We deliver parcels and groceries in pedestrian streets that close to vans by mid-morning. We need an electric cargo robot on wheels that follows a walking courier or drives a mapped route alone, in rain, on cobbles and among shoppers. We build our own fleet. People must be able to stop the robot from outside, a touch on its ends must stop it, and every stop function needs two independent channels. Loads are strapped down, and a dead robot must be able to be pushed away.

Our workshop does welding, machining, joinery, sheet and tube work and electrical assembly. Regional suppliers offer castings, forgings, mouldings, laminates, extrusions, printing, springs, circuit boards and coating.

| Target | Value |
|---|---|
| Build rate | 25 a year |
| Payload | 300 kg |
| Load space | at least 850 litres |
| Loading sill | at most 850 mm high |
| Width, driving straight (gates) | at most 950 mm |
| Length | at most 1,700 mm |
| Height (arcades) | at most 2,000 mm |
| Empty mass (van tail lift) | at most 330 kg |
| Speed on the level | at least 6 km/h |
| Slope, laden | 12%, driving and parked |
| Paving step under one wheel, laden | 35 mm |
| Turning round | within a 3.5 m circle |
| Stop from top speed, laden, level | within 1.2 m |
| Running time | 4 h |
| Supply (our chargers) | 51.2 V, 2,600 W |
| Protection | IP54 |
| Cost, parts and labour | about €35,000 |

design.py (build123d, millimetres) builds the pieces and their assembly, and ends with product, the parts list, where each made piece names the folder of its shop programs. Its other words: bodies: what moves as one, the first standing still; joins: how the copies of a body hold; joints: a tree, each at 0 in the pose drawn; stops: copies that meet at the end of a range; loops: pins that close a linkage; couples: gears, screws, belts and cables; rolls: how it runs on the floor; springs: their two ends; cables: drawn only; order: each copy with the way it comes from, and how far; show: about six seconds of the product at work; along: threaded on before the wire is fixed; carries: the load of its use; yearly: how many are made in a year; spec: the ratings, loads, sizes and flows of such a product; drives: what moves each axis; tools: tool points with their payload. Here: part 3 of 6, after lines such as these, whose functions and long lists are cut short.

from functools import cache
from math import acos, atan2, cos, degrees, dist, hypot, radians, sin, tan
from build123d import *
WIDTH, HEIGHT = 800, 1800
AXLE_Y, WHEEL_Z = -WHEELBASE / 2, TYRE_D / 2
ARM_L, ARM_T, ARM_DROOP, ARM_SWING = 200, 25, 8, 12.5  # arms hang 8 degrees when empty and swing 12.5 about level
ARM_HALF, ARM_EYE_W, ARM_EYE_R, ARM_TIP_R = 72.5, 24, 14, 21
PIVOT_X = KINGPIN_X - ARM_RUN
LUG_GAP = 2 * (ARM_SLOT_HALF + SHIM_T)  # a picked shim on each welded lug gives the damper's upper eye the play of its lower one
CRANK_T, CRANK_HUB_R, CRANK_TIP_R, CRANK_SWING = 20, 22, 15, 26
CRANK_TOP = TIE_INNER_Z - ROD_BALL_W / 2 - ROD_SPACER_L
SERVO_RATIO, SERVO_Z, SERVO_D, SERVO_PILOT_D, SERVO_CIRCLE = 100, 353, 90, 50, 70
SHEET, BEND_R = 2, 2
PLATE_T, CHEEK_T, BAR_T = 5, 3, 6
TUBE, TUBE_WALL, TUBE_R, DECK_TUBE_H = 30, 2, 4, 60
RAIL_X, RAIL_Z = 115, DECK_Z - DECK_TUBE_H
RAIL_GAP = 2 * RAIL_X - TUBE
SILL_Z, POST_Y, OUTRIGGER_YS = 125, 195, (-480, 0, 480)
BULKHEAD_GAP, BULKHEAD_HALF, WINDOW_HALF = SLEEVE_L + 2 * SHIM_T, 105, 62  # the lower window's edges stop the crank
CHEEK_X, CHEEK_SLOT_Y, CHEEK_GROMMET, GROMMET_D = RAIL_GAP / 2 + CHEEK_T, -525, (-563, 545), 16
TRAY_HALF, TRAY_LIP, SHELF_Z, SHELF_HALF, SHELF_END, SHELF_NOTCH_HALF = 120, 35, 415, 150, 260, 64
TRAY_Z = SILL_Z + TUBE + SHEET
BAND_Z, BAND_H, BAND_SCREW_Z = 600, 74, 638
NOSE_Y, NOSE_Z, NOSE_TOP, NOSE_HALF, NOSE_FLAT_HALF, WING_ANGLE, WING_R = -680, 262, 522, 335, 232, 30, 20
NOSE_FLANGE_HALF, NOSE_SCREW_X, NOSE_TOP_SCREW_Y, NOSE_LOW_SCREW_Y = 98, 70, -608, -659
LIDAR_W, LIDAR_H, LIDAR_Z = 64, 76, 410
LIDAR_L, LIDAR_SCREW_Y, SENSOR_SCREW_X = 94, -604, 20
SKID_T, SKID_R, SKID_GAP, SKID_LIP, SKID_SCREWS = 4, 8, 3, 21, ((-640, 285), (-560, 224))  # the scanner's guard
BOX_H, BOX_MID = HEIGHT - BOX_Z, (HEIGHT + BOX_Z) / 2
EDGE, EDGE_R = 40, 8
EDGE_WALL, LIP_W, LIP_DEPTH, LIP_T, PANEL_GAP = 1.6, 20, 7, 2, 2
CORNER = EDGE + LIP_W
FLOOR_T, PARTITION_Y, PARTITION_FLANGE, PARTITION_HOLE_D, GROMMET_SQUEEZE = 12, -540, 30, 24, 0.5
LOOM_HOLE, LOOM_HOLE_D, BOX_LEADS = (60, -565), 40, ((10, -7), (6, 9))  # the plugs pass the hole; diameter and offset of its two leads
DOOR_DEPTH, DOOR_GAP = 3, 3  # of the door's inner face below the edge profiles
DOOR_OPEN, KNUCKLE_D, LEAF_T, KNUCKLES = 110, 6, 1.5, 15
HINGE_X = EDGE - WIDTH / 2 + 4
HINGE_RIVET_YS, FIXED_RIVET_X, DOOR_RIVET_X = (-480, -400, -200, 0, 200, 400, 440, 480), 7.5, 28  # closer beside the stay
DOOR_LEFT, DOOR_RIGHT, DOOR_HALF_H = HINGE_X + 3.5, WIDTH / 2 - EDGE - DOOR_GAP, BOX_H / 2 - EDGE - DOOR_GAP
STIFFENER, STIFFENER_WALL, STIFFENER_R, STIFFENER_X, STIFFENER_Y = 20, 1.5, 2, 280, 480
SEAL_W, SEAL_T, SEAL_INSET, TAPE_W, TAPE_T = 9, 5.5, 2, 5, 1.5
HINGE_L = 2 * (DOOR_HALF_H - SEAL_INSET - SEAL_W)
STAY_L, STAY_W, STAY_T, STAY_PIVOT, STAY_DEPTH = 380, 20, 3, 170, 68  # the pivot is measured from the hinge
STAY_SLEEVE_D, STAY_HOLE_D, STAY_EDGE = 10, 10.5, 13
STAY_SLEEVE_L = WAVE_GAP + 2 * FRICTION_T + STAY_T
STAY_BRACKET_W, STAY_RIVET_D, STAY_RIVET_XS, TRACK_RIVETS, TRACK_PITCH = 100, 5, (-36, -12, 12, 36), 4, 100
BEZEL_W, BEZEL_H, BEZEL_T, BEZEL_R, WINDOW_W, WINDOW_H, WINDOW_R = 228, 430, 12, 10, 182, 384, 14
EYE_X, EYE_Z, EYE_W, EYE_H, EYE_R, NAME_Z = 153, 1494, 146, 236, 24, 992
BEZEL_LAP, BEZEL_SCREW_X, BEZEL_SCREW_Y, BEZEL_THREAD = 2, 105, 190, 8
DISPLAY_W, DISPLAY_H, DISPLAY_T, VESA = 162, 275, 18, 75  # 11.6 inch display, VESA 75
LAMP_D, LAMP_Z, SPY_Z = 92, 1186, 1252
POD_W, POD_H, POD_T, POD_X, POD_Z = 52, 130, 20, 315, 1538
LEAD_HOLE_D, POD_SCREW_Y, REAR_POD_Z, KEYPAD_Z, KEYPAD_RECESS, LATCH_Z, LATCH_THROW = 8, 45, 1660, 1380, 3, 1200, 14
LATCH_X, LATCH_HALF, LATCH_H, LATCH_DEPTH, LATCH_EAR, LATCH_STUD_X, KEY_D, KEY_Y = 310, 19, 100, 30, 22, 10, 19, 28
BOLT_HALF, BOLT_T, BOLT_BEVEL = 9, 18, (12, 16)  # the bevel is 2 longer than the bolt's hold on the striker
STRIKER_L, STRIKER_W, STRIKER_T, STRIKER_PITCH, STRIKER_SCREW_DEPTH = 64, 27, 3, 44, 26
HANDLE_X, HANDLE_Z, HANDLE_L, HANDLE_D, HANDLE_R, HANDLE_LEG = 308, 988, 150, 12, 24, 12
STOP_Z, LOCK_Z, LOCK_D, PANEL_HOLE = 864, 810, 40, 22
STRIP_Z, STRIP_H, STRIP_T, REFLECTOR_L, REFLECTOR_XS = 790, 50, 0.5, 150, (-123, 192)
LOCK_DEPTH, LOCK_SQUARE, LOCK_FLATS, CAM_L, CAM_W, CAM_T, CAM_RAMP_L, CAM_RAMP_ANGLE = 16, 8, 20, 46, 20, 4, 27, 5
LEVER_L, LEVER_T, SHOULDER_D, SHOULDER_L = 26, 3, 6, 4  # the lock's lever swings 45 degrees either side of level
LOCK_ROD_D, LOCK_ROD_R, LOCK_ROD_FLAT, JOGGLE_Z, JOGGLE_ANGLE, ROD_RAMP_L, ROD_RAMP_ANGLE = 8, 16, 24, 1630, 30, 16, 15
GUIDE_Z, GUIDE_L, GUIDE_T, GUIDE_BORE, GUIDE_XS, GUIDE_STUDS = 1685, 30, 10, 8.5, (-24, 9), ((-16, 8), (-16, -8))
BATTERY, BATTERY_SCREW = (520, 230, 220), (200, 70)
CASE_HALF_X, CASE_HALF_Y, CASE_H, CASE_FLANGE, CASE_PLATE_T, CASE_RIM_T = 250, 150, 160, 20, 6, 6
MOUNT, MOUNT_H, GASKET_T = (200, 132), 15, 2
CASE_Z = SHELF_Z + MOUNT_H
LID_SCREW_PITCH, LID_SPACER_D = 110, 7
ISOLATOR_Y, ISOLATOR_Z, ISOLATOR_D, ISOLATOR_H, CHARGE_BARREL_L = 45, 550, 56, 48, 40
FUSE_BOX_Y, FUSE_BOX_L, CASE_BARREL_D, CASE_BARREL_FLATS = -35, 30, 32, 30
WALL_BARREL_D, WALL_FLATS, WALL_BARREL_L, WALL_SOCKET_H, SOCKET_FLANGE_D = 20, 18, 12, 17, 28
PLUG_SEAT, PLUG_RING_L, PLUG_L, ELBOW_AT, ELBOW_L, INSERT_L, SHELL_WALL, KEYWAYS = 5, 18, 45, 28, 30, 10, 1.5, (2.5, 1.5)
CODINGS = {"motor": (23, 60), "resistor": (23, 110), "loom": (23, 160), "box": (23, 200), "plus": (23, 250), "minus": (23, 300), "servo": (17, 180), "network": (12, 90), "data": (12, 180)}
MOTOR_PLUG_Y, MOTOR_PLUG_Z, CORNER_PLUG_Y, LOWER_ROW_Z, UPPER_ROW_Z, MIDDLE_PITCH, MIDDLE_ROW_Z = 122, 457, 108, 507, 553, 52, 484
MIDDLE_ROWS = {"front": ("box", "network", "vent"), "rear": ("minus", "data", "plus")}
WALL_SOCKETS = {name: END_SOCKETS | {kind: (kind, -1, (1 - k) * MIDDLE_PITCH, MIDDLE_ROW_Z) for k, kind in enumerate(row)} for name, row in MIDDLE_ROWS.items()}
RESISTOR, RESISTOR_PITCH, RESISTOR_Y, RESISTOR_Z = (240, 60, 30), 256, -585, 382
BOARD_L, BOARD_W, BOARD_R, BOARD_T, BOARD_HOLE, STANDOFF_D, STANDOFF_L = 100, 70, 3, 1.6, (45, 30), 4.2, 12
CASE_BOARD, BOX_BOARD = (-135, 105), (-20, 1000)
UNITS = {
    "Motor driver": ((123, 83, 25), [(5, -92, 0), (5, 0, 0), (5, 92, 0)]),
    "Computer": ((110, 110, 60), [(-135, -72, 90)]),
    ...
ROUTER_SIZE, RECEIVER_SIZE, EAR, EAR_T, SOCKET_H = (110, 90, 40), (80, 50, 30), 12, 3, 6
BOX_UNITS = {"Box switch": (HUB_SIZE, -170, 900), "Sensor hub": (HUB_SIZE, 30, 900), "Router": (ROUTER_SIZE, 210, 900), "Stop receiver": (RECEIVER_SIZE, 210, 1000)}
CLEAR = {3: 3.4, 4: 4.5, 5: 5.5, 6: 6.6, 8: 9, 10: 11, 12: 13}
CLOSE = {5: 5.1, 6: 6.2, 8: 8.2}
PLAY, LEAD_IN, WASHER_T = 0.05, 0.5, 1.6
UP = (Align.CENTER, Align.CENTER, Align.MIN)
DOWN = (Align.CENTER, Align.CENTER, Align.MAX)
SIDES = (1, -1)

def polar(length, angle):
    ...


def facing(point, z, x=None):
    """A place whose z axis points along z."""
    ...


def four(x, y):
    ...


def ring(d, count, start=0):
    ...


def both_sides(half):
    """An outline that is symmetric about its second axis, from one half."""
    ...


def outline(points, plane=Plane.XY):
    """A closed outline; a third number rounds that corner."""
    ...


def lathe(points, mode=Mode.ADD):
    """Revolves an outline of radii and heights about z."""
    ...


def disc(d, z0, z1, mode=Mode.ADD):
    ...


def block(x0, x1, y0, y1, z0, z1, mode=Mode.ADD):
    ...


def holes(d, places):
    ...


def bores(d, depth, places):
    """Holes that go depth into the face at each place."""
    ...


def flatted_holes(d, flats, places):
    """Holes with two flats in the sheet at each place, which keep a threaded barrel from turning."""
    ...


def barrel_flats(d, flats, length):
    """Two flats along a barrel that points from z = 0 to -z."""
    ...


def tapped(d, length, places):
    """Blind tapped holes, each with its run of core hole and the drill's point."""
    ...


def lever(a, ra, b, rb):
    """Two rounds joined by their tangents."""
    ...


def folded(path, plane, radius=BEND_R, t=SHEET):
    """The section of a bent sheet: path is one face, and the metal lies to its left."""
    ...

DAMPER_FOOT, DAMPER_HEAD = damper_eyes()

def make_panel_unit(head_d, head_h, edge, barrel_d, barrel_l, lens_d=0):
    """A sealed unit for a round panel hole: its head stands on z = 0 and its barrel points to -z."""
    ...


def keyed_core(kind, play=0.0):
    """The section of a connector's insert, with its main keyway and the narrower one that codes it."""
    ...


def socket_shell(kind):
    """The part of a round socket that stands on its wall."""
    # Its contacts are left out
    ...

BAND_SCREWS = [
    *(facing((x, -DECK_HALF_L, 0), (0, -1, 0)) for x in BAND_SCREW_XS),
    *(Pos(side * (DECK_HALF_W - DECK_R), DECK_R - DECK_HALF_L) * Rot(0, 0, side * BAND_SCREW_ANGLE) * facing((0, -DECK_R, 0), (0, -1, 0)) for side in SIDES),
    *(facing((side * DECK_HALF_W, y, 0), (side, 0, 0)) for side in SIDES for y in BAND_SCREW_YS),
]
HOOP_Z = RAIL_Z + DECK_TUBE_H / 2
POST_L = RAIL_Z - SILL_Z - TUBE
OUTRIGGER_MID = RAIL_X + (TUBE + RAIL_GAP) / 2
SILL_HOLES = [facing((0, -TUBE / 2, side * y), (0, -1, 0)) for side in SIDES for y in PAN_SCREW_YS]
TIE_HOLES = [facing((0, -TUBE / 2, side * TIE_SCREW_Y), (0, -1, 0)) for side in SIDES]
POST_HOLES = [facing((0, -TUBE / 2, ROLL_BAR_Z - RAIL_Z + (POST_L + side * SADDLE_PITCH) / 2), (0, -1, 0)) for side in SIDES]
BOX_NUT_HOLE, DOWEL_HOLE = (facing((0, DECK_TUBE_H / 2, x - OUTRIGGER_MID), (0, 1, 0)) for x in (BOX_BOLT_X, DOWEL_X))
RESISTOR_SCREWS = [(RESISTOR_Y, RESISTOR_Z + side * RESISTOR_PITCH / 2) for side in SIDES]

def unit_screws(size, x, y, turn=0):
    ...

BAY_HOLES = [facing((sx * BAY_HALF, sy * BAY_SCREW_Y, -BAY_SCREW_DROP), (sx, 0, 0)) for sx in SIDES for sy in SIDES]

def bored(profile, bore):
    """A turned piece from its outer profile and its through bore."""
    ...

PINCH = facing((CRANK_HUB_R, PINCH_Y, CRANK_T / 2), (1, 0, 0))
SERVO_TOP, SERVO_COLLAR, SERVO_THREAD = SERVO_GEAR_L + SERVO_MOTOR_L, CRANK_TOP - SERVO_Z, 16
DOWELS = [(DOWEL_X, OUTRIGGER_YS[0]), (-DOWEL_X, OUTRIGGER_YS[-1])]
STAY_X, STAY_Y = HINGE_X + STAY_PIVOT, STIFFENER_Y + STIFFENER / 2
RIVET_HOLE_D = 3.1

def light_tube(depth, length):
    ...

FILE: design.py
def make_grommet():
    """It is slit, and is laid round the loom and the Ethernet lead; the floor squeezes it shut."""
    hole = LOOM_HOLE_D / 2
    r = hole + GROMMET_SQUEEZE
    with BuildPart() as grommet:
        lathe([(0, -FLOOR_T - SHEET), (hole - 1, -FLOOR_T - SHEET), (hole, -FLOOR_T), (r, 4 - FLOOR_T), (r, 0), (r + 2.5, 0), (r + 2.5, 3, 2), (0, 3)])
        for d, y in BOX_LEADS:
            holes(d + 0.2, [(0, y)])
    return grommet.part


PARTITION_HALF = WIDTH / 2 - LIP_DEPTH
PARTITION_LOOM = (370, 1715)
PARTITION_SCREWS = [at for size, x, z in BOX_UNITS.values() for at in unit_screws(size, x, z - BOX_MID)]


def make_partition():
    """z = 0 is the face toward the displays, and y the height above its middle."""
    flat, top, notch = PARTITION_HALF - BEND_R - SHEET, BOX_H / 2 - LIP_DEPTH - 1, CORNER + 1
    x, y = WIDTH / 2 - notch, BOX_H / 2 - notch
    with BuildPart() as partition:
        extrude(folded([(PARTITION_HALF, -PARTITION_FLANGE), (PARTITION_HALF, 0), (-PARTITION_HALF, 0), (-PARTITION_HALF, -PARTITION_FLANGE)], Plane.XZ), y - 4, both=True)
        quarter = [(x, top), (x, top - EDGE + LIP_DEPTH - 1), (flat - EDGE + 8, top - EDGE + LIP_DEPTH - 1), (flat - EDGE + 8, y), (flat, y)]
        extrude(outline(both_sides([*quarter, *((a, -b) for a, b in reversed(quarter))])), -SHEET)
        holes(STANDOFF_D, [(BOX_BOARD[0] + a, BOX_BOARD[1] - BOX_MID + b) for a, b in four(*BOARD_HOLE)])
        holes(5.4, PARTITION_SCREWS)
        holes(PARTITION_HOLE_D, [(PARTITION_LOOM[0], PARTITION_LOOM[1] - BOX_MID)])
    return partition.part


def make_sheet_grommet(hole_d, bore, wall=SHEET):
    r = hole_d / 2
    with BuildPart() as grommet:
        lathe([(bore / 2, -wall - 3), (r - 0.5, -wall - 3), (r + 0.7, -wall), (r, -wall), (r, 0), (r + 2.5, 0), (r + 2.5, 2), (bore / 2, 2)])
    return grommet.part


def make_marker():
    with BuildPart() as marker:
        with BuildSketch():
            SlotOverall(50, 26, rotation=90)
        extrude(amount=12)
        fillet(marker.faces().sort_by(Axis.Z)[-1].edges(), 8)
    return marker.part


def make_buffer():
    with BuildPart() as buffer:
        lathe([(0, 0), (13, 0), (10, 12, 4), (0, 12)])
    return buffer.part


# Doors: z = 0 is the inner face, and y the height above the middle of the box

BEZELS = [Pos(EYE_X, EYE_Z - BOX_MID), Pos(-EYE_X, EYE_Z - BOX_MID), Pos(0, NAME_Z - BOX_MID) * Rot(0, 0, 90)]
BEZEL_CORNERS, BEZEL_MIDDLES = four(BEZEL_SCREW_X, BEZEL_SCREW_Y), [(side * BEZEL_SCREW_X, 0) for side in SIDES]
FRONT_PODS = [Pos(side * POD_X, POD_Z - BOX_MID) for side in SIDES]
REAR_POD = Pos(0, REAR_POD_Z - BOX_MID) * Rot(0, 0, 90)
HANDLE_SCREWS = [(HANDLE_X, HANDLE_Z - BOX_MID + side * HANDLE_L / 2) for side in SIDES]
KEYPAD, LATCH, FITTING_SCREW_Y = Pos(STIFFENER_X - 80, KEYPAD_Z - BOX_MID), Pos(LATCH_X, LATCH_Z - BOX_MID), 40
LATCH_STUDS = four(LATCH_STUD_X, (LATCH_H + LATCH_EAR) / 2)
LEVER_PIN = polar(LEVER_L, 45)
GUIDE = Pos(HANDLE_X + LEVER_PIN[0], GUIDE_Z - BOX_MID)


def door_skin(pods):
    """What both doors have: outline, hinge, handle, stop button and camera pods."""
    extrude(outline([(x, y * DOOR_HALF_H, 3) for x, y in ((DOOR_LEFT, -1), (DOOR_RIGHT, -1), (DOOR_RIGHT, 1), (DOOR_LEFT, 1))]), SHEET)
    holes(RIVET_HOLE_D, [(HINGE_X + DOOR_RIVET_X, y) for y in HINGE_RIVET_YS])
    holes(CLEAR[5], HANDLE_SCREWS)
    holes(PANEL_HOLE + 0.3, [(HANDLE_X, STOP_Z - BOX_MID)])
    holes(LEAD_HOLE_D, pods)
    holes(CLEAR[3], [pod * Pos(0, side * POD_SCREW_Y) for pod in pods for side in SIDES])


def make_front_door():
    with BuildPart() as door:
        door_skin(FRONT_PODS)
        with BuildSketch(), Locations(*BEZELS):
            RectangleRounded(WINDOW_W + 2 * BEZEL_LAP, WINDOW_H + 2 * BEZEL_LAP, WINDOW_R + BEZEL_LAP)
        extrude(amount=SHEET, mode=Mode.SUBTRACT)
        holes(CLEAR[4], [bezel * Pos(*at) for bezel in BEZELS for at in BEZEL_CORNERS + BEZEL_MIDDLES])
        for d, z in ((40.5, LAMP_Z), (12.5, SPY_Z)):
            holes(d, [(0, z - BOX_MID)])
        flatted_holes(PANEL_HOLE + 0.5, LOCK_FLATS + 0.2, [(HANDLE_X, LOCK_Z - BOX_MID)])
        holes(5, [GUIDE * Pos(*at) for at in GUIDE_STUDS])
    return door.part


def make_rear_door():
    # The cargo door
    with BuildPart() as door:
        door_skin([REAR_POD])
        holes(CLEAR[4], [KEYPAD * Pos(0, side * FITTING_SCREW_Y) for side in SIDES])
        holes(LEAD_HOLE_D, [KEYPAD])
        holes(5, [LATCH * Pos(*at) for at in LATCH_STUDS])
        holes(KEY_D + 0.5, [LATCH * Pos(0, KEY_Y)])
    return door.part


STIFFENER_LONG, STIFFENER_SHORT = 2 * STIFFENER_Y + STIFFENER, 2 * STIFFENER_X - STIFFENER


def make_door_stile():
    return light_tube(STIFFENER, STIFFENER_LONG)


def make_door_rail():
    return light_tube(STIFFENER, STIFFENER_SHORT)


# Stay: a link from the lintel runs in a track on the door's top rail, and the slot's end stops the door
# A wave washer presses two friction washers on the track: with 120 N of drag they hold 14 N m, against 6 of the front door on a 15% slope


def slider_x(angle):
    """Where the link's pin lies in the track, with the door open by angle."""
    (run, off), (near, back) = polar(STAY_PIVOT, angle), polar(STAY_DEPTH, angle)
    return HINGE_X + run - back + (STAY_L**2 - (STAY_DEPTH - off - near) ** 2) ** 0.5


SLOT_ENDS = (slider_x(DOOR_OPEN) + (STAY_HOLE_D - STAY_SLEEVE_D) / 2, slider_x(0) + 3)
TRACK_RIVET_XS = [round(SLOT_ENDS[0]) + k * TRACK_PITCH for k in range(TRACK_RIVETS)]
RAIL_RIVETS = [facing((STIFFENER / 2, 0, x), (1, 0, 0)) for x in TRACK_RIVET_XS]


def make_top_rail():
    with BuildPart() as rail:
        add(make_door_rail())
        bores(STAY_RIVET_D + 0.1, STIFFENER / 2, RAIL_RIVETS)
    return rail.part


def make_stay_track():
    """x is the door's, and y the depth behind it."""
    x0, x1, back = round(SLOT_ENDS[0]) - 16, round(SLOT_ENDS[1]) + 16, STAY_DEPTH + STAY_EDGE
    with BuildPart() as track:
        with BuildSketch():
            add(outline([(x0, 1, 3), (x1, 1, 3), (x1, back, 10), (x0, back, 10)]))
            with Locations((sum(SLOT_ENDS) / 2, STAY_DEPTH)):
                SlotCenterToCenter(SLOT_ENDS[1] - SLOT_ENDS[0], STAY_HOLE_D, mode=Mode.SUBTRACT)
        extrude(amount=STAY_T)
        holes(STAY_RIVET_D + 0.1, [(x, STIFFENER / 2) for x in TRACK_RIVET_XS])
    return track.part


def make_stay_link():
    with BuildPart() as link:
        with BuildSketch(), Locations((STAY_L / 2, 0)):
            SlotCenterToCenter(STAY_L, STAY_W)
        extrude(amount=STAY_T)
        holes(CLOSE[6], [(0, 0), (STAY_L, 0)])
    return link.part


STAY_SLEEVE_PROFILE = [(STAY_SLEEVE_D / 2, STAY_SLEEVE_L), (STAY_SLEEVE_D / 2, 0)]


def make_stay_sleeve():
    """Its length sets the wave washer's gap."""
    return bored(STAY_SLEEVE_PROFILE, CLOSE[6])


STAY_LEG_Y, STAY_RIVET_Z = EDGE - DOOR_DEPTH - STAY_DEPTH, (BOX_H - EDGE) / 2 - STAY_Y


def make_stay_bracket():
    """The origin is the link's pivot, under the foot; y is the depth."""
    with BuildPart() as bracket:
        extrude(folded([(STAY_LEG_Y, STAY_RIVET_Z + 9), (STAY_LEG_Y, 0), (STAY_EDGE, 0)], Plane.YZ, STAY_T, STAY_T), STAY_BRACKET_W / 2, both=True)
        Hole(STAY_HOLE_D / 2)
        holes(STAY_RIVET_D + 0.1, [facing((x, STAY_LEG_Y, STAY_RIVET_Z), (0, -1, 0)) for x in STAY_RIVET_XS])
    return bracket.part


def knuckles(first, gap):
    """Every second knuckle of the hinge, which lies on y."""
    pitch = HINGE_L / KNUCKLES
    return [(k * pitch - HINGE_L / 2 + gap, (k + 1) * pitch - HINGE_L / 2 - gap) for k in range(first, KNUCKLES, 2)]


def make_fixed_leaf():
    lip = DOOR_DEPTH - LIP_DEPTH
    with BuildPart() as leaf:
        block(KNUCKLE_D / 2 + 0.5, LIP_W - 4, -HINGE_L / 2, HINGE_L / 2, lip, lip + LEAF_T)
        for y0, y1 in knuckles(0, 0):
            block(0, KNUCKLE_D, y0, y1, lip, lip + LEAF_T)
        with Locations(Rot(-90, 0, 0)):
            disc(KNUCKLE_D / 2, -HINGE_L / 2, HINGE_L / 2)
            for y0, y1 in knuckles(0, 0):
                disc(KNUCKLE_D, y0, y1)
        holes(RIVET_HOLE_D, [(FIXED_RIVET_X, y) for y in HINGE_RIVET_YS])
    return leaf.part


def make_door_leaf():
    with BuildPart() as leaf:
        block(KNUCKLE_D / 2 + 0.5, DOOR_RIVET_X + 6, -HINGE_L / 2, HINGE_L / 2, -LEAF_T, 0)
        for y0, y1 in knuckles(1, 0.1):
            block(2, KNUCKLE_D, y0, y1, -LEAF_T, 0)
        with Locations(Rot(-90, 0, 0)):
            for y0, y1 in knuckles(1, 0.1):
                disc(KNUCKLE_D, y0, y1)
            Hole(KNUCKLE_D / 4 + 0.01)
        holes(RIVET_HOLE_D, [(DOOR_RIVET_X, y) for y in HINGE_RIVET_YS])
        holes(6, [(FIXED_RIVET_X, y) for y in HINGE_RIVET_YS])
    return leaf.part


def make_door_seal():
    """On three sides of the opening; the shut door squeezes it to 4 with 30 N a metre."""
    # The hollow profile is drawn solid
    left, x, y = DOOR_LEFT + SEAL_INSET, DOOR_RIGHT - SEAL_INSET, DOOR_HALF_H - SEAL_INSET
    with BuildPart() as seal:
        extrude(outline([(left, -y), (x, -y), (x, y), (left, y), (left, y - SEAL_W), (x - SEAL_W, y - SEAL_W), (x - SEAL_W, SEAL_W - y), (left, SEAL_W - y)]), SEAL_T)
    return seal.part


def make_hinge_tape():
    """Seals the fourth side, between the hinge's leaves, which squeeze it to 1."""
    with BuildPart() as tape:
        block(LIP_W - 4 - TAPE_W, LIP_W - 4, -HINGE_L / 2, HINGE_L / 2, 0, TAPE_T)
    return tape.part


def make_bezel():
    with BuildPart() as bezel:
        with BuildSketch():
            RectangleRounded(BEZEL_W, BEZEL_H, BEZEL_R)
            RectangleRounded(WINDOW_W, WINDOW_H, WINDOW_R, mode=Mode.SUBTRACT)
        extrude(amount=BEZEL_T)
        tapped(4, BEZEL_THREAD, [facing((x, y, 0), (0, 0, -1)) for x, y in BEZEL_CORNERS + BEZEL_MIDDLES])
    return bezel.part


def make_name_plate():
    with BuildPart() as plate:
        with BuildSketch():
            RectangleRounded(BEZEL_W, BEZEL_H, BEZEL_R)
        extrude(amount=SHEET)
        holes(CLEAR[4], BEZEL_CORNERS + BEZEL_MIDDLES)
    return plate.part


def make_eye_surround():
    # The display's own cover glass closes the opening, with no pane before it
    with BuildPart() as surround:
        add(make_name_plate())
        with BuildSketch():
            RectangleRounded(EYE_W, EYE_H, EYE_R)
        extrude(amount=SHEET, mode=Mode.SUBTRACT)
    return surround.part


def make_display_gasket():
    """Foam 3 thick, which the display squeezes to 2."""
    with BuildPart() as gasket:
        with BuildSketch():
            RectangleRounded(DISPLAY_W, DISPLAY_H, 3)
            RectangleRounded(EYE_W + 1, EYE_H + 1, EYE_R, mode=Mode.SUBTRACT)
        extrude(amount=GASKET_T + 1)
    return gasket.part


def make_display():
    """Its bonded cover glass lies on z = 0."""
    with BuildPart() as display:
        Box(DISPLAY_W, DISPLAY_H, DISPLAY_T, align=DOWN)
        bores(4, 8, [(x, y, -DISPLAY_T) for x, y in four(VESA / 2, VESA / 2)])
    return display.part


BRACKET_DEPTH = DISPLAY_T + GASKET_T


def make_display_bracket():
    foot, wall = BEZEL_W / 2, DISPLAY_W / 2 + 3
    with BuildPart() as bracket:
        extrude(folded([(foot, 0), (wall, 0), (wall, -BRACKET_DEPTH), (-wall, -BRACKET_DEPTH), (-wall, 0), (-foot, 0)], Plane.XZ), VESA / 2 + 12, both=True)
        holes(CLEAR[4], four(VESA / 2, VESA / 2) + BEZEL_MIDDLES)
    return bracket.part


CAMERA_W, CAMERA_T, LENS_D = 25, 9, 14


def make_camera_pod():
    with BuildPart() as pod:
        with BuildSketch():
            SlotOverall(POD_H, POD_W, rotation=90)
        extrude(amount=POD_T)
        fillet(pod.faces().sort_by(Axis.Z)[-1].edges(), 8)
        with BuildSketch():
            RectangleRounded(POD_W - 12, 2 * POD_SCREW_Y - 14, 8)
        extrude(amount=POD_T - 4, mode=Mode.SUBTRACT)
        Hole(LENS_D / 2 + 0.1)
        bores(2.3, 11, [(0, side * POD_SCREW_Y) for side in SIDES])
    return pod.part


def make_camera():
    with BuildPart() as camera:
        Box(CAMERA_W, CAMERA_W, CAMERA_T, align=DOWN)
        disc(LENS_D, 0, 3.5)
    return camera.part


HANDLE_THREAD, HANDLE_FEET = 9.5, [facing((0, side * HANDLE_L / 2, 0), (0, 0, -1)) for side in SIDES]


def make_handle():
    """Its feet stand on z = 0, along y."""
    high = HANDLE_LEG + HANDLE_R
    with BuildPart() as handle:
        with BuildLine(Plane.YZ) as path:
            FilletPolyline((-HANDLE_L / 2, 0), (-HANDLE_L / 2, high), (HANDLE_L / 2, high), (HANDLE_L / 2, 0), radius=HANDLE_R)
        with BuildSketch(), Locations((0, -HANDLE_L / 2)):
            Circle(HANDLE_D / 2)
        sweep(path=path.line)
        tapped(5, HANDLE_THREAD, HANDLE_FEET)
    return handle.part


def make_reflective_strip():
    with BuildPart() as strip:
        block(DOOR_LEFT + 1, DOOR_RIGHT - 1, -STRIP_H / 2, STRIP_H / 2, 0, STRIP_T)
        holes(LOCK_D + 2, [(HANDLE_X, LOCK_Z - STRIP_Z)])
    return strip.part


def make_reflector():
    with BuildPart() as reflector:
        with BuildSketch():
            RectangleRounded(REFLECTOR_L, STRIP_H, 2)
        extrude(amount=2)
    return reflector.part


def make_stop_button():
    with BuildPart() as button:
        lathe([(0, -40), (PANEL_HOLE / 2, -40), (PANEL_HOLE / 2, 0), (14, 0), (14, 4), (9, 5), (9, 11), (15, 12), (15, 20, 5), (0, 20)])
    return button.part


LOCK_BACK, LOCK_DOG = -SHEET - LOCK_DEPTH, 4
LEVER_BACK = LOCK_BACK - CAM_T - LEVER_T


def make_lock_body():
    """The knob's dog runs in a quarter slot of the flange."""
    with BuildPart() as body:
        lathe([(6 + PLAY, LOCK_BACK + 0.1), (PANEL_HOLE / 2, LOCK_BACK + 0.1), (PANEL_HOLE / 2, 0), (LOCK_D / 2, 0), (LOCK_D / 2, 5, 2), (6 + PLAY, 5)])
        barrel_flats(PANEL_HOLE, LOCK_FLATS, -LOCK_BACK)
        extrude(outline([(-LOCK_DOG / 2, LOCK_DOG / 2), (13, LOCK_DOG / 2), (13, -13, 10), (-LOCK_DOG / 2, -13)], Plane.XY.offset(1.9)), 4, mode=Mode.SUBTRACT)
    return body.part


def make_lock_knob():
    with BuildPart() as knob:
        lathe([(0, LOCK_BACK), (6, LOCK_BACK), (6, 5.1), (LOCK_D / 2 - 3, 5.1), (LOCK_D / 2 - 3, 10, 2), (0, 10)])
        block(0, 11, -LOCK_DOG / 2, LOCK_DOG / 2, 2, 6)
        extrude(outline([(x, y, 3) for x, y in both_sides([(5, -LOCK_D / 2), (5, LOCK_D / 2)])], Plane.XY.offset(10)), 14)
        block(-LOCK_SQUARE / 2, LOCK_SQUARE / 2, -LOCK_SQUARE / 2, LOCK_SQUARE / 2, LEVER_BACK + 0.2, LOCK_BACK)
        disc(6, LEVER_BACK, LOCK_BACK + 9, Mode.SUBTRACT)
    return knob.part


def make_lock_cam():
    """Cranked, so that its tongue lies behind the post's lip; the ramp draws the door onto its seal over 37 degrees of turn."""
    rise, root, knee, (run, drop) = LOCK_DEPTH + DOOR_DEPTH - LIP_DEPTH - LIP_T - 0.1, 30, 2, polar(CAM_RAMP_L, CAM_RAMP_ANGLE)
    face = [(-CAM_W / 2, rise), (knee, rise), (knee + run, rise - drop)]
    with BuildPart() as cam:
        extrude(folded([(root, rise), (17 + rise, rise), (17, 0), (-CAM_W / 2, 0)], Plane.XZ, t=CAM_T), CAM_W / 2, both=True)
        extrude(outline([*face, *((y, z - CAM_T) for y, z in reversed(face))], Plane.YZ.offset(root)), CAM_L - root)
        Cylinder(CAM_L, 4 * rise, mode=Mode.INTERSECT)
        Box(LOCK_SQUARE + 0.2, LOCK_SQUARE + 0.2, 3 * CAM_T, mode=Mode.SUBTRACT)
    return cam.part


def make_lock_lever():
    """It sits on the lock's square behind the cam, and lifts the rod by 37."""
    with BuildPart() as arm:
        extrude(lever((0, 0), 11, LEVER_PIN, 8), LEVER_T)
        Box(LOCK_SQUARE + 0.2, LOCK_SQUARE + 0.2, 3 * LEVER_T, mode=Mode.SUBTRACT)
        holes(CLOSE[5], [LEVER_PIN])
    return arm.part


ROD_EYE_DEPTH = SHEET + LEVER_BACK - SHOULDER_L / 2
JOGGLE = DOOR_DEPTH - LIP_DEPTH - LIP_T - 0.1 - LOCK_ROD_D / 2 - ROD_EYE_DEPTH
JOGGLE_Y, ROD_KNEE_Y = (round(z - LOCK_Z - LEVER_PIN[1]) for z in (JOGGLE_Z, HEIGHT - CORNER + 1))
ROD_RAMP = polar(ROD_RAMP_L, -ROD_RAMP_ANGLE)
LOCK_ROD_PATH = [(-LOCK_ROD_FLAT / 2, 0), (JOGGLE_Y, 0), (JOGGLE_Y + JOGGLE / tan(radians(JOGGLE_ANGLE)), JOGGLE), (ROD_KNEE_Y, JOGGLE), (ROD_KNEE_Y + ROD_RAMP[0], JOGGLE + ROD_RAMP[1])]

def make_lock_rod():
    """In the door's axes, from its eye. Its ramp rises behind the lintel's lip, and draws the door's top corner 4 onto the seal."""
    flat, neck = LOCK_ROD_FLAT / 2, LOCK_ROD_FLAT / 2 + 1.2 * LOCK_ROD_D
    with BuildPart() as rod:
        with BuildLine(Plane.YZ) as path:
            FilletPolyline((neck, 0), *LOCK_ROD_PATH[1:], radius=LOCK_ROD_R)
        with BuildSketch(Plane.XZ.offset(-neck)):
            Circle(LOCK_ROD_D / 2)
        sweep(path=path.line)
        with BuildSketch(Plane.XZ.offset(-neck)):
            Circle(LOCK_ROD_D / 2)
        with BuildSketch(Plane.XZ.offset(-flat)) as hammered:
            SlotOverall(1.96 * LOCK_ROD_D, 0.4 * LOCK_ROD_D)
        loft()
        extrude(hammered.sketch, LOCK_ROD_FLAT)
        Hole(CLOSE[SHOULDER_D] / 2)
    return rod.part


def make_rod_guide():
    """One of two like halves; they meet on z = 0, and the rod lies on y."""
    with BuildPart() as guide:
        with BuildSketch(), Locations((sum(GUIDE_XS) / 2, 0)):
            RectangleRounded(GUIDE_XS[1] - GUIDE_XS[0], GUIDE_L, 3)
        extrude(amount=GUIDE_T)
        holes(GUIDE_BORE, [Rot(90, 0, 0)])
        holes(CLEAR[5], GUIDE_STUDS)
    return guide.part


def make_keypad():
    with BuildPart() as keypad:
        with BuildSketch():
            RectangleRounded(76, 116, 8)
        extrude(amount=14)
        with Locations((0, 0, 14)), GridLocations(20, 24, 3, 4):
            Box(15, 18, 2, align=UP)
        bores(4, 9, [(0, side * FITTING_SCREW_Y) for side in SIDES])
        bores(2 * LEAD_HOLE_D, KEYPAD_RECESS, [(0, 0)])
    return keypad.part


STRIKER_FACE = DOOR_DEPTH - LIP_DEPTH - LIP_T
BOLT_FACE = STRIKER_FACE - STRIKER_T - 0.1


def make_latch_case():
    """Its ears go on studs inside the door. The key cylinder stands through the door, and draws the bolt without power."""
    with BuildPart() as case:
        Box(2 * LATCH_HALF, LATCH_H, LATCH_DEPTH, align=DOWN)
        Box(2 * LATCH_HALF, LATCH_H + 2 * LATCH_EAR, EAR_T, align=DOWN)
        with Locations((0, KEY_Y)):
            disc(KEY_D, 0, SHEET + 3)
            block(-1, 1, -4.5, 4.5, 0, SHEET + 3, Mode.SUBTRACT)
        block(-10, LATCH_HALF, -BOLT_HALF - 0.1, BOLT_HALF + 0.1, BOLT_FACE - BOLT_T - 0.1, BOLT_FACE + 0.1, Mode.SUBTRACT)
        block(-10, LATCH_THROW - 6, -BOLT_HALF - 4, BOLT_HALF + 4, BOLT_FACE - BOLT_T - 0.1, BOLT_FACE + 0.1, Mode.SUBTRACT)
        holes(CLEAR[5], LATCH_STUDS)
    return case.part


def make_latch_bolt():
    """Its tip stays short of the door's seal."""
    tip, tail, back = LATCH_HALF + LATCH_THROW, LATCH_THROW - 10, BOLT_FACE - BOLT_T
    with BuildPart() as bolt:
        extrude(outline([(tail, BOLT_FACE), (tip, BOLT_FACE), (tip, back + BOLT_BEVEL[1]), (tip - BOLT_BEVEL[0], back), (tail, back)], Plane.XZ), BOLT_HALF, both=True)
        block(tail, tail + 4, -BOLT_HALF - 3, BOLT_HALF + 3, back, BOLT_FACE)
    return bolt.part


def make_striker():
    """In the door's axes; the origin is the corner between the post's wall and the back of its lip."""
    screw = DOOR_DEPTH - STRIKER_SCREW_DEPTH - STRIKER_FACE
    with BuildPart() as striker:
        extrude(folded([(0, screw - 10), (0, 0), (-STRIKER_W, 0)], Plane.XZ, STRIKER_T, STRIKER_T), STRIKER_L / 2, both=True)
        holes(CLEAR[6], [facing((0, side * STRIKER_PITCH / 2, screw), (1, 0, 0)) for side in SIDES])
    return striker.part


# Electrics

PLUG_X, BATTERY_GLAND_Z = CASE_HALF_X + PLUG_SEAT + ELBOW_AT, 60
BATTERY_GLANDS = {use: Pos(PLUG_X, WALL_SOCKETS["rear"][use][2], BATTERY_GLAND_Z) for use in MIDDLE_ROWS["rear"]}


def make_battery():
    """Its three leads rise from elbow glands on the end that slides in last."""
    with BuildPart() as battery:
        Box(*BATTERY, align=UP)
        fillet(battery.edges().filter_by(Axis.Z), 12)
        with Locations(*BATTERY_GLANDS.values()):
            disc(18, 0, ELBOW_L)
            with Locations(Rot(0, 90, 0)):
                disc(22, BATTERY[0] / 2 - PLUG_X, 11)
        bores(8, 16, four(*BATTERY_SCREW))
    return battery.part


def make_brake_resistor():
    """Each has a steel cheek to itself as heat sink, which sheds 3 W/K."""
    with BuildPart() as resistor:
        Box(*RESISTOR, align=UP)
        with Locations((0, 0, RESISTOR[2])), GridLocations(0, 10, 1, 5):
            Box(RESISTOR[0], 5, 5, align=DOWN, mode=Mode.SUBTRACT)
        Box(RESISTOR_PITCH + 14, TUBE, SHEET, align=UP)
        holes(CLEAR[6], [(side * RESISTOR_PITCH / 2, 0) for side in SIDES])
    return resistor.part


def make_rubber_mount():
    with BuildPart() as mount:
        disc(30, 0, MOUNT_H)
        disc(8, MOUNT_H, MOUNT_H + 20)
        bores(8, 9, [(0, 0)])
    return mount.part


ENDS = {"front": Location(), "rear": Rot(0, 0, 180)}
WALL_HOLES = {  # the plugs of the two upper rows point to the corner, and the others down
    (name, use): end * facing((side * CASE_HALF_X, -y, z - CASE_Z), (side, 0, 0), (0, side, 0)) * Rot(0, 0, -90 * side * (z > MIDDLE_ROW_Z))
    for name, end in ENDS.items()
    for use, (_, side, y, z) in WALL_SOCKETS[name].items()
}
CASE_END = Location(Plane.YZ.offset(CASE_HALF_X - SHEET))
ISOLATOR, FUSE_BOX, CHARGE_SOCKET, FUSED_BLOCK = (end * facing((CASE_HALF_X, y, ISOLATOR_Z - CASE_Z), (1, 0, 0), (0, 1, 0)) for end in ENDS.values() for y in (ISOLATOR_Y, FUSE_BOX_Y))
LID_SCREWS = [(k * LID_SCREW_PITCH, side * (CASE_HALF_Y + CASE_FLANGE / 2 + 1)) for side in SIDES for k in range(-2, 3)]
LID_SCREWS += [(side * (CASE_HALF_X + CASE_FLANGE / 2 + 1), k * LID_SCREW_PITCH) for side in SIDES for k in range(-1, 2)]
CASE_WALL_H = CASE_H - CASE_RIM_T


def make_case():
    """Bottom and long walls; ends and rim are welded on with unbroken seams."""
    with BuildPart() as case:
        extrude(folded([(-CASE_HALF_Y, CASE_WALL_H), (-CASE_HALF_Y, 0), (CASE_HALF_Y, 0), (CASE_HALF_Y, CASE_WALL_H)], Plane.YZ), CASE_HALF_X, both=True)
        holes(CLEAR[8], four(*MOUNT))
    return case.part


def make_case_end():
    with BuildPart() as end:
        extrude(outline(both_sides([(CASE_HALF_Y - SHEET, SHEET, BEND_R), (CASE_HALF_Y - SHEET, CASE_WALL_H)])), SHEET)
        flatted_holes(CASE_BARREL_D + 0.5, CASE_BARREL_FLATS + 0.3, [(y, ISOLATOR_Z - CASE_Z) for y in (ISOLATOR_Y, FUSE_BOX_Y)])
        flatted_holes(WALL_BARREL_D + 0.5, WALL_FLATS + 0.3, [CASE_END.inverse() * at for at in WALL_HOLES.values() if at.position.X > 0])
    return end.part


def lid_seat():
    with BuildSketch() as sketch:
        RectangleRounded(2 * (CASE_HALF_X + CASE_FLANGE), 2 * (CASE_HALF_Y + CASE_FLANGE), CASE_FLANGE)
        RectangleRounded(2 * (CASE_HALF_X - SHEET), 2 * (CASE_HALF_Y - SHEET), 3, mode=Mode.SUBTRACT)
    return sketch.sketch


def make_case_rim():
    with BuildPart() as rim:
        extrude(lid_seat(), CASE_RIM_T)
        holes(4, LID_SCREWS)
    return rim.part


def make_case_lid():
    with BuildPart() as lid:
        with BuildSketch():
            RectangleRounded(2 * (CASE_HALF_X + CASE_FLANGE), 2 * (CASE_HALF_Y + CASE_FLANGE), CASE_FLANGE)
        extrude(amount=SHEET)
        holes(CLEAR[4], LID_SCREWS)
    return lid.part


def make_lid_gasket():
    """Foam 3 thick, which the lid squeezes to the 2 of its spacers."""
    with BuildPart() as gasket:
        extrude(lid_seat(), GASKET_T + 1)
        holes(LID_SPACER_D + 0.5, LID_SCREWS)
    return gasket.part


UNIT_SCREWS = [at for size, spots in UNITS.values() for spot in spots for at in unit_screws(size, *spot)]


def make_mounting_plate():
    with BuildPart() as plate:
        with BuildSketch():
            RectangleRounded(2 * CASE_HALF_X - 10, 2 * CASE_HALF_Y - 10, 8)
        extrude(amount=CASE_PLATE_T)
        holes(CLEAR[8], four(*MOUNT))
        holes(4, UNIT_SCREWS)
        holes(STANDOFF_D, [(CASE_BOARD[0] + x, CASE_BOARD[1] + y) for x, y in four(*BOARD_HOLE)])
    return plate.part


def wall_barrel():
    disc(WALL_BARREL_D, -WALL_BARREL_L, 0)
    barrel_flats(WALL_BARREL_D, WALL_FLATS, WALL_BARREL_L)


def make_wall_socket(kind):
    with BuildPart() as wall_socket:
        add(socket_shell(kind))
        wall_barrel()
    return wall_socket.part


def make_case_vent():
    """Its membrane keeps the sealed enclosure from drawing water in as it cools."""
    with BuildPart() as vent:
        lathe([(0, 0), (SOCKET_FLANGE_D / 2, 0), (SOCKET_FLANGE_D / 2, 8, 3), (0, 8)])
        wall_barrel()
    return vent.part


def make_plug(kind, angled=True):
    """With its coupling ring, which locks in half a turn; an angled plug leads its cable along -y."""
    d, face = CODINGS[kind][0], WALL_SOCKET_H - PLUG_SEAT
    with BuildPart() as plug:
        disc(d + 5, 0, PLUG_RING_L)
        disc(d - 1, PLUG_RING_L, ELBOW_AT + d / 2 if angled else PLUG_L)
        if angled:
            with Locations(facing((0, 0, ELBOW_AT), (0, -1, 0))):
                disc(round(0.8 * d), 0, ELBOW_L)
        disc(d, 0, face, Mode.SUBTRACT)
        extrude(Pos(0, 0, face) * keyed_core(kind, 2 * PLAY), LEAD_IN - INSERT_L)
    return plug.part


def make_keyed_unit(head_d, head_h, edge, barrel_l):
    """A sealed unit for one of the holes with flats in the enclosure's ends."""
    with BuildPart() as unit:
        add(make_panel_unit(head_d, head_h, edge, CASE_BARREL_D, barrel_l))
        barrel_flats(CASE_BARREL_D, CASE_BARREL_FLATS, barrel_l)
    return unit.part


def make_fuse_box():
    """Its fuses are changed from outside the enclosure, with the side cover off."""
    with BuildPart() as box:
        add(make_keyed_unit(44, 4, 1, FUSE_BOX_L))
        with BuildSketch():
            RectangleRounded(84, 52, 6)
        extrude(amount=20)
    return box.part


def make_isolator():
    with BuildPart() as isolator:
        add(make_keyed_unit(ISOLATOR_D, ISOLATOR_H - 8, 3, 50))
        extrude(outline([(x, y, 4) for x, y in ((-6, -24), (6, -24), (6, 24), (-6, 24))], Plane.XY.offset(ISOLATOR_H - 8)), 14)
    return isolator.part


def make_controller_board():
    with BuildPart() as board:
        with BuildSketch():
            RectangleRounded(BOARD_L, BOARD_W, BOARD_R)
        extrude(amount=BOARD_T)
        holes(3.2, four(*BOARD_HOLE))
    return board.part


# Where each copy goes, what it moves with, what it is joined to, and when it is fitted
# Every machine screw without a locking nut is set with medium threadlocker.

PLACES, BODIES, JOINS, JOINTS, LOOPS, COUPLES, DRIVES, STOPS, SPRINGS, WHEELS = {}, {"frame": []}, [], [], [], [], [], [], [], []
CORNERS = {"front": ("front left", "front right"), "rear": ("rear right", "rear left")}
FLIP, ALONG_Y, ALONG_X = Rot(180, 0, 0), Location(Plane.XZ), Location(Plane.YZ)
X, Y, Z, BACK = (1, 0, 0), (0, 1, 0), (0, 0, 1), (0, 0, -1)


def place(piece, body, *places):
    """Adds copies of a piece to a body, and gives their names."""
    known = PLACES.setdefault(piece, [])
    names = [f"{piece}-{len(known) + k + 1}" for k in range(len(places))]
    known += places
    BODIES.setdefault(body, []).extend(names)
    return names


def where(copy):
    piece, _, number = copy.rpartition("-")
    return PLACES[piece][int(number) - 1]


def point(frame, x=0, y=0, z=0):
    return [round(v, 3) for v in (frame * Pos(x, y, z)).position]


def way(frame, direction=Z):
    return [round(v, 6) + 0 for v in (frame * Pos(*direction)).position - frame.position]


def join(kind, copies, *others):
    JOINS.extend([copy, other, kind] for copy in copies for other in others)


def put(copies, travel, direction=Z, frame=None):
    """Steps that bring copies in from a direction: in frame's axes, or else in their own."""
    steps = {}
    for copy in copies:
        steps.setdefault(tuple(way(frame or where(copy), direction)), []).append(copy)
    return [{"put": names, "from": list(source), "travel": travel} for source, names in steps.items()]


def first(copies):
    return [{"put": copies}]


def along(copies, frame, *moves, **turn):
    """A step with several straight moves, from the copies' place outward."""
    return [{"put": copies, "path": [way(frame, move) for move in moves], **turn}]


def swung(frame, axis, angle):
    return {"at": point(frame), "axis": way(frame, axis), "angle": angle}


def group(name, steps):
    return [{"group": name, "steps": steps}]


def joint(name, kind, on, moves, frame, axis=Z, **more):
    JOINTS.append({"name": name, "type": kind, "on": on, "moves": moves, "at": point(frame), "axis": way(frame, axis), **more})


def loop(a, b, frame, axis=Z, **more):
    LOOPS.append({"between": [a, b], "at": point(frame), "axis": way(frame, axis), **more})


def rivet_nuts(host, places, piece="Rivet nut"):
    nuts = place(piece, "frame", *places)
    join("crimp", nuts, host)  # the nut's shank is upset behind the wall; it is drawn straight
    return put(nuts, 30)


def panel_fitting(piece, nut, body, *places, wall=SHEET):
    """A unit goes through its hole from the front, and a nut follows from behind."""
    units, nuts = place(piece, body, *places), place(nut, body, *(at * Pos(0, 0, -wall) * FLIP for at in places))
    return put(units, 70) + put(nuts, 60)


def on_cheek(end, side, spots):
    """Places on a cheek's outer face, with x upright."""
    return [end * facing((side * CHEEK_X, y, z), (side, 0, 0), Z) for y, z in spots]


def weld_frame():
    """The MAG-welded frame, and the rivet nuts that are set after coating. Sleeves in the jig set the gap between the bulkheads."""
    middle = place("Outrigger", "frame", facing((0, 0, HOOP_Z), X, Y))
    rails = place("Deck rail", "frame", *(Pos(side * RAIL_X, 0, HOOP_Z) * ALONG_Y for side in SIDES))
    sills = place("Sill", "frame", *(Pos(side * RAIL_X, 0, SILL_Z + TUBE / 2) * ALONG_Y for side in SIDES))
    join("weld", rails, *middle)
    steps, nuts, outriggers, bosses, inner, posts = first(middle), [], {}, [], [], []
    for side, rail, sill in zip(SIDES, rails, sills):
        steps += put([rail], 100, (side, 0, 0), Location())
        for y in OUTRIGGER_YS:
            outriggers[side, y] = place("Outrigger", "frame", facing((side * OUTRIGGER_MID, y, HOOP_Z), (side, 0, 0), (0, side, 0)))[0]
            join("weld", [outriggers[side, y]], rail)
            bosses += place("Box nut", "frame", where(outriggers[side, y]) * BOX_NUT_HOLE)
            join("weld", bosses[-1:], outriggers[side, y])
        nuts += rivet_nuts(sill, [where(sill) * at for at in SILL_HOLES])
    steps += put(outriggers.values(), 250) + put(bosses, 80)
    for end, sign in zip(ENDS.values(), SIDES):
        axle, rail_on = end * Pos(0, AXLE_Y), dict(zip(SIDES, rails[::sign]))
        near, far = place("Bulkhead", "frame", *(axle * Pos(0, y) * ALONG_Y for y in (BULKHEAD_GAP / 2 + PLATE_T, -BULKHEAD_GAP / 2)))
        tie = place("Axle tie", "frame", axle * Pos(0, 0, SILL_Z + TUBE / 2) * ALONG_Y)
        shelf = place("Servo shelf", "frame", axle * Pos(0, 0, SERVO_Z - BAR_T))
        cheeks = place("Cheek", "frame", *(end * Pos(x, 0) * ALONG_X for x in (RAIL_GAP / 2, -RAIL_GAP / 2 - CHEEK_T)))
        bars = place("Nose bar", "frame", end * Pos(0, NOSE_TOP_SCREW_Y, NOSE_TOP - SHEET - BAR_T), end * Pos(0, NOSE_LOW_SCREW_Y, NOSE_Z + SHEET))
        bars += place("Lidar shelf", "frame", end * Pos(0, LIDAR_SCREW_Y, LIDAR_Z - LIDAR_H / 2 - BAR_T))
        hoop = place("Deck hoop", "frame", end * Pos(0, 0, HOOP_Z))
        join("weld", [near, far], *rails, *tie, *shelf)
        join("weld", cheeks, far, *bars)
        for cheek, side in zip(cheeks, SIDES):
            nuts += rivet_nuts(cheek, on_cheek(end, side, RESISTOR_SCREWS)) + rivet_nuts(cheek, on_cheek(end, side, SKID_SCREWS), "Saddle nut")
        join("weld", hoop, *rails, *(name for (_, y), name in outriggers.items() if y * sign <= 0))
        steps += put([near, far], 600, BACK, end) + put(tie, 200, BACK, end) + put(shelf, 300, X, end)
        steps += put(cheeks, 300, (0, -1, 0), end) + put(bars, 200, (0, -1, 0), end)
        for side in SIDES:
            corner = axle * Rot(0, 0, 90 - 90 * side)
            lugs = place("Damper lug", "frame", *(corner * Pos(DAMPER_HEAD[0], y, DAMPER_HEAD[1]) * ALONG_Y for y in (-LUG_GAP / 2, LUG_GAP / 2 + PLATE_T)))
            post = place("Frame post", "frame", end * Pos(side * RAIL_X, -POST_Y, RAIL_Z - POST_L / 2))
            join("weld", lugs + post, rail_on[side])
            join("weld", post, sills[::sign][side < 0])
            steps += put(lugs, 300, X, corner)
            nuts += rivet_nuts(post[0], [where(post[0]) * at for at in POST_HOLES], "Saddle nut")
            posts += post
        steps += put(hoop, 750, (0, -1, 0))
        nuts += rivet_nuts(tie[0], [where(tie[0]) * at for at in TIE_HOLES]) + rivet_nuts(hoop[0], [end * Pos(0, 0, BAND_SCREW_Z) * at for at in BAND_SCREWS])
        inner.append(near)
    tray, shelf = place("Battery tray", "frame", Pos(0, 0, TRAY_Z)), place("Case shelf", "frame", Pos(0, 0, SHELF_Z))
    join("weld", sills, *inner, *tray)
    join("weld", shelf, *posts)
    join("weld", ["Deck hoop-1"], "Deck hoop-2")
    steps += put(posts, 500, BACK) + put(shelf, 700, X) + put(tray, 300, BACK) + put(sills, 100, (0, -1, 0))
    for host in tray + shelf:
        nuts += rivet_nuts(host, [where(host) * at for at in BAY_HOLES])
    dowels = place("Dowel", "frame", *(Pos(x, y, RAIL_Z) for x, y in DOWELS))
    for dowel, (x, y) in zip(dowels, DOWELS):
        join("press", [dowel], outriggers[1 if x > 0 else -1, y])
    return steps + nuts + put(dowels, 80)


def fit_steering(name):
    """The servo of one axle, and its crank."""
    axle, body, spinning = ENDS[name] * Pos(0, AXLE_Y), f"{name} crank", f"{name} servo rotor"
    face, under = axle * Pos(0, 0, SERVO_Z), axle * Pos(0, 0, CRANK_TOP - CRANK_T)
    fixed = place("Servo reducer", "frame", face) + place("Servo stator", "frame", face) + place("Servo encoder", "frame", face * Pos(0, 0, SERVO_TOP)) + place("Servo brake", "frame", face)
    output, rotor = place("Servo output", body, face), place("Servo rotor", spinning, face)
    screws = place("Servo screw", "frame", *(face * Pos(x, y, -BAR_T) * FLIP for x, y in ring(SERVO_CIRCLE, 4, 45)))
    crank, washer = place("Crank", body, under), place("Crank washer", body, under * FLIP)
    screw, pinch = place("Crank screw", body, under * FLIP * Pos(0, 0, 2)), place("Pinch bolt", body, under * PINCH)
    join("clamp", crank, *output)
    joint(f"{name} steering", "hinge", "frame", body, face, range=[-CRANK_SWING, CRANK_SWING])
    joint(spinning, "hinge", "frame", spinning, face)
    COUPLES.append({"follows": spinning, "drive": f"{name} steering", "ratio": SERVO_RATIO, "between": rotor + output, "unit": True})
    DRIVES.append({"joint": f"{name} steering", "by": [fixed[1], *rotor], "rated": 120, "peak": 200, "speed": 70, "brake": True})
    return put(fixed + output + rotor, 400) + put(screws, 60) + along(crank, axle, (0, 0, -CRANK_T - 10), (0, 140, 0)) + put(washer, 40) + put(screw, 40) + put(pinch, 60)


def hang_wishbone(corner, body, z, shoulder):
    """An arm with its bushes, sleeve and ball joint's housing; the housing's collar faces the wheel's centre."""
    arm = corner * Pos(PIVOT_X, 0, z) * Rot(0, ARM_DROOP, 0)
    wishbone, outer = place("Wishbone", body, arm * shoulder), place("Joint housing", body, arm * shoulder * Pos(ARM_L, 0))
    bushes = place("Pivot bush", body, *(arm * Pos(0, side * ARM_HALF) * Rot(-90 * side, 0, 0) for side in SIDES))
    sleeve = place("Pivot sleeve", "frame", arm * ALONG_Y)
    join("press", bushes + outer, *wishbone)
    return arm, outer, first(wishbone) + put(bushes, 40) + put(sleeve, 170)
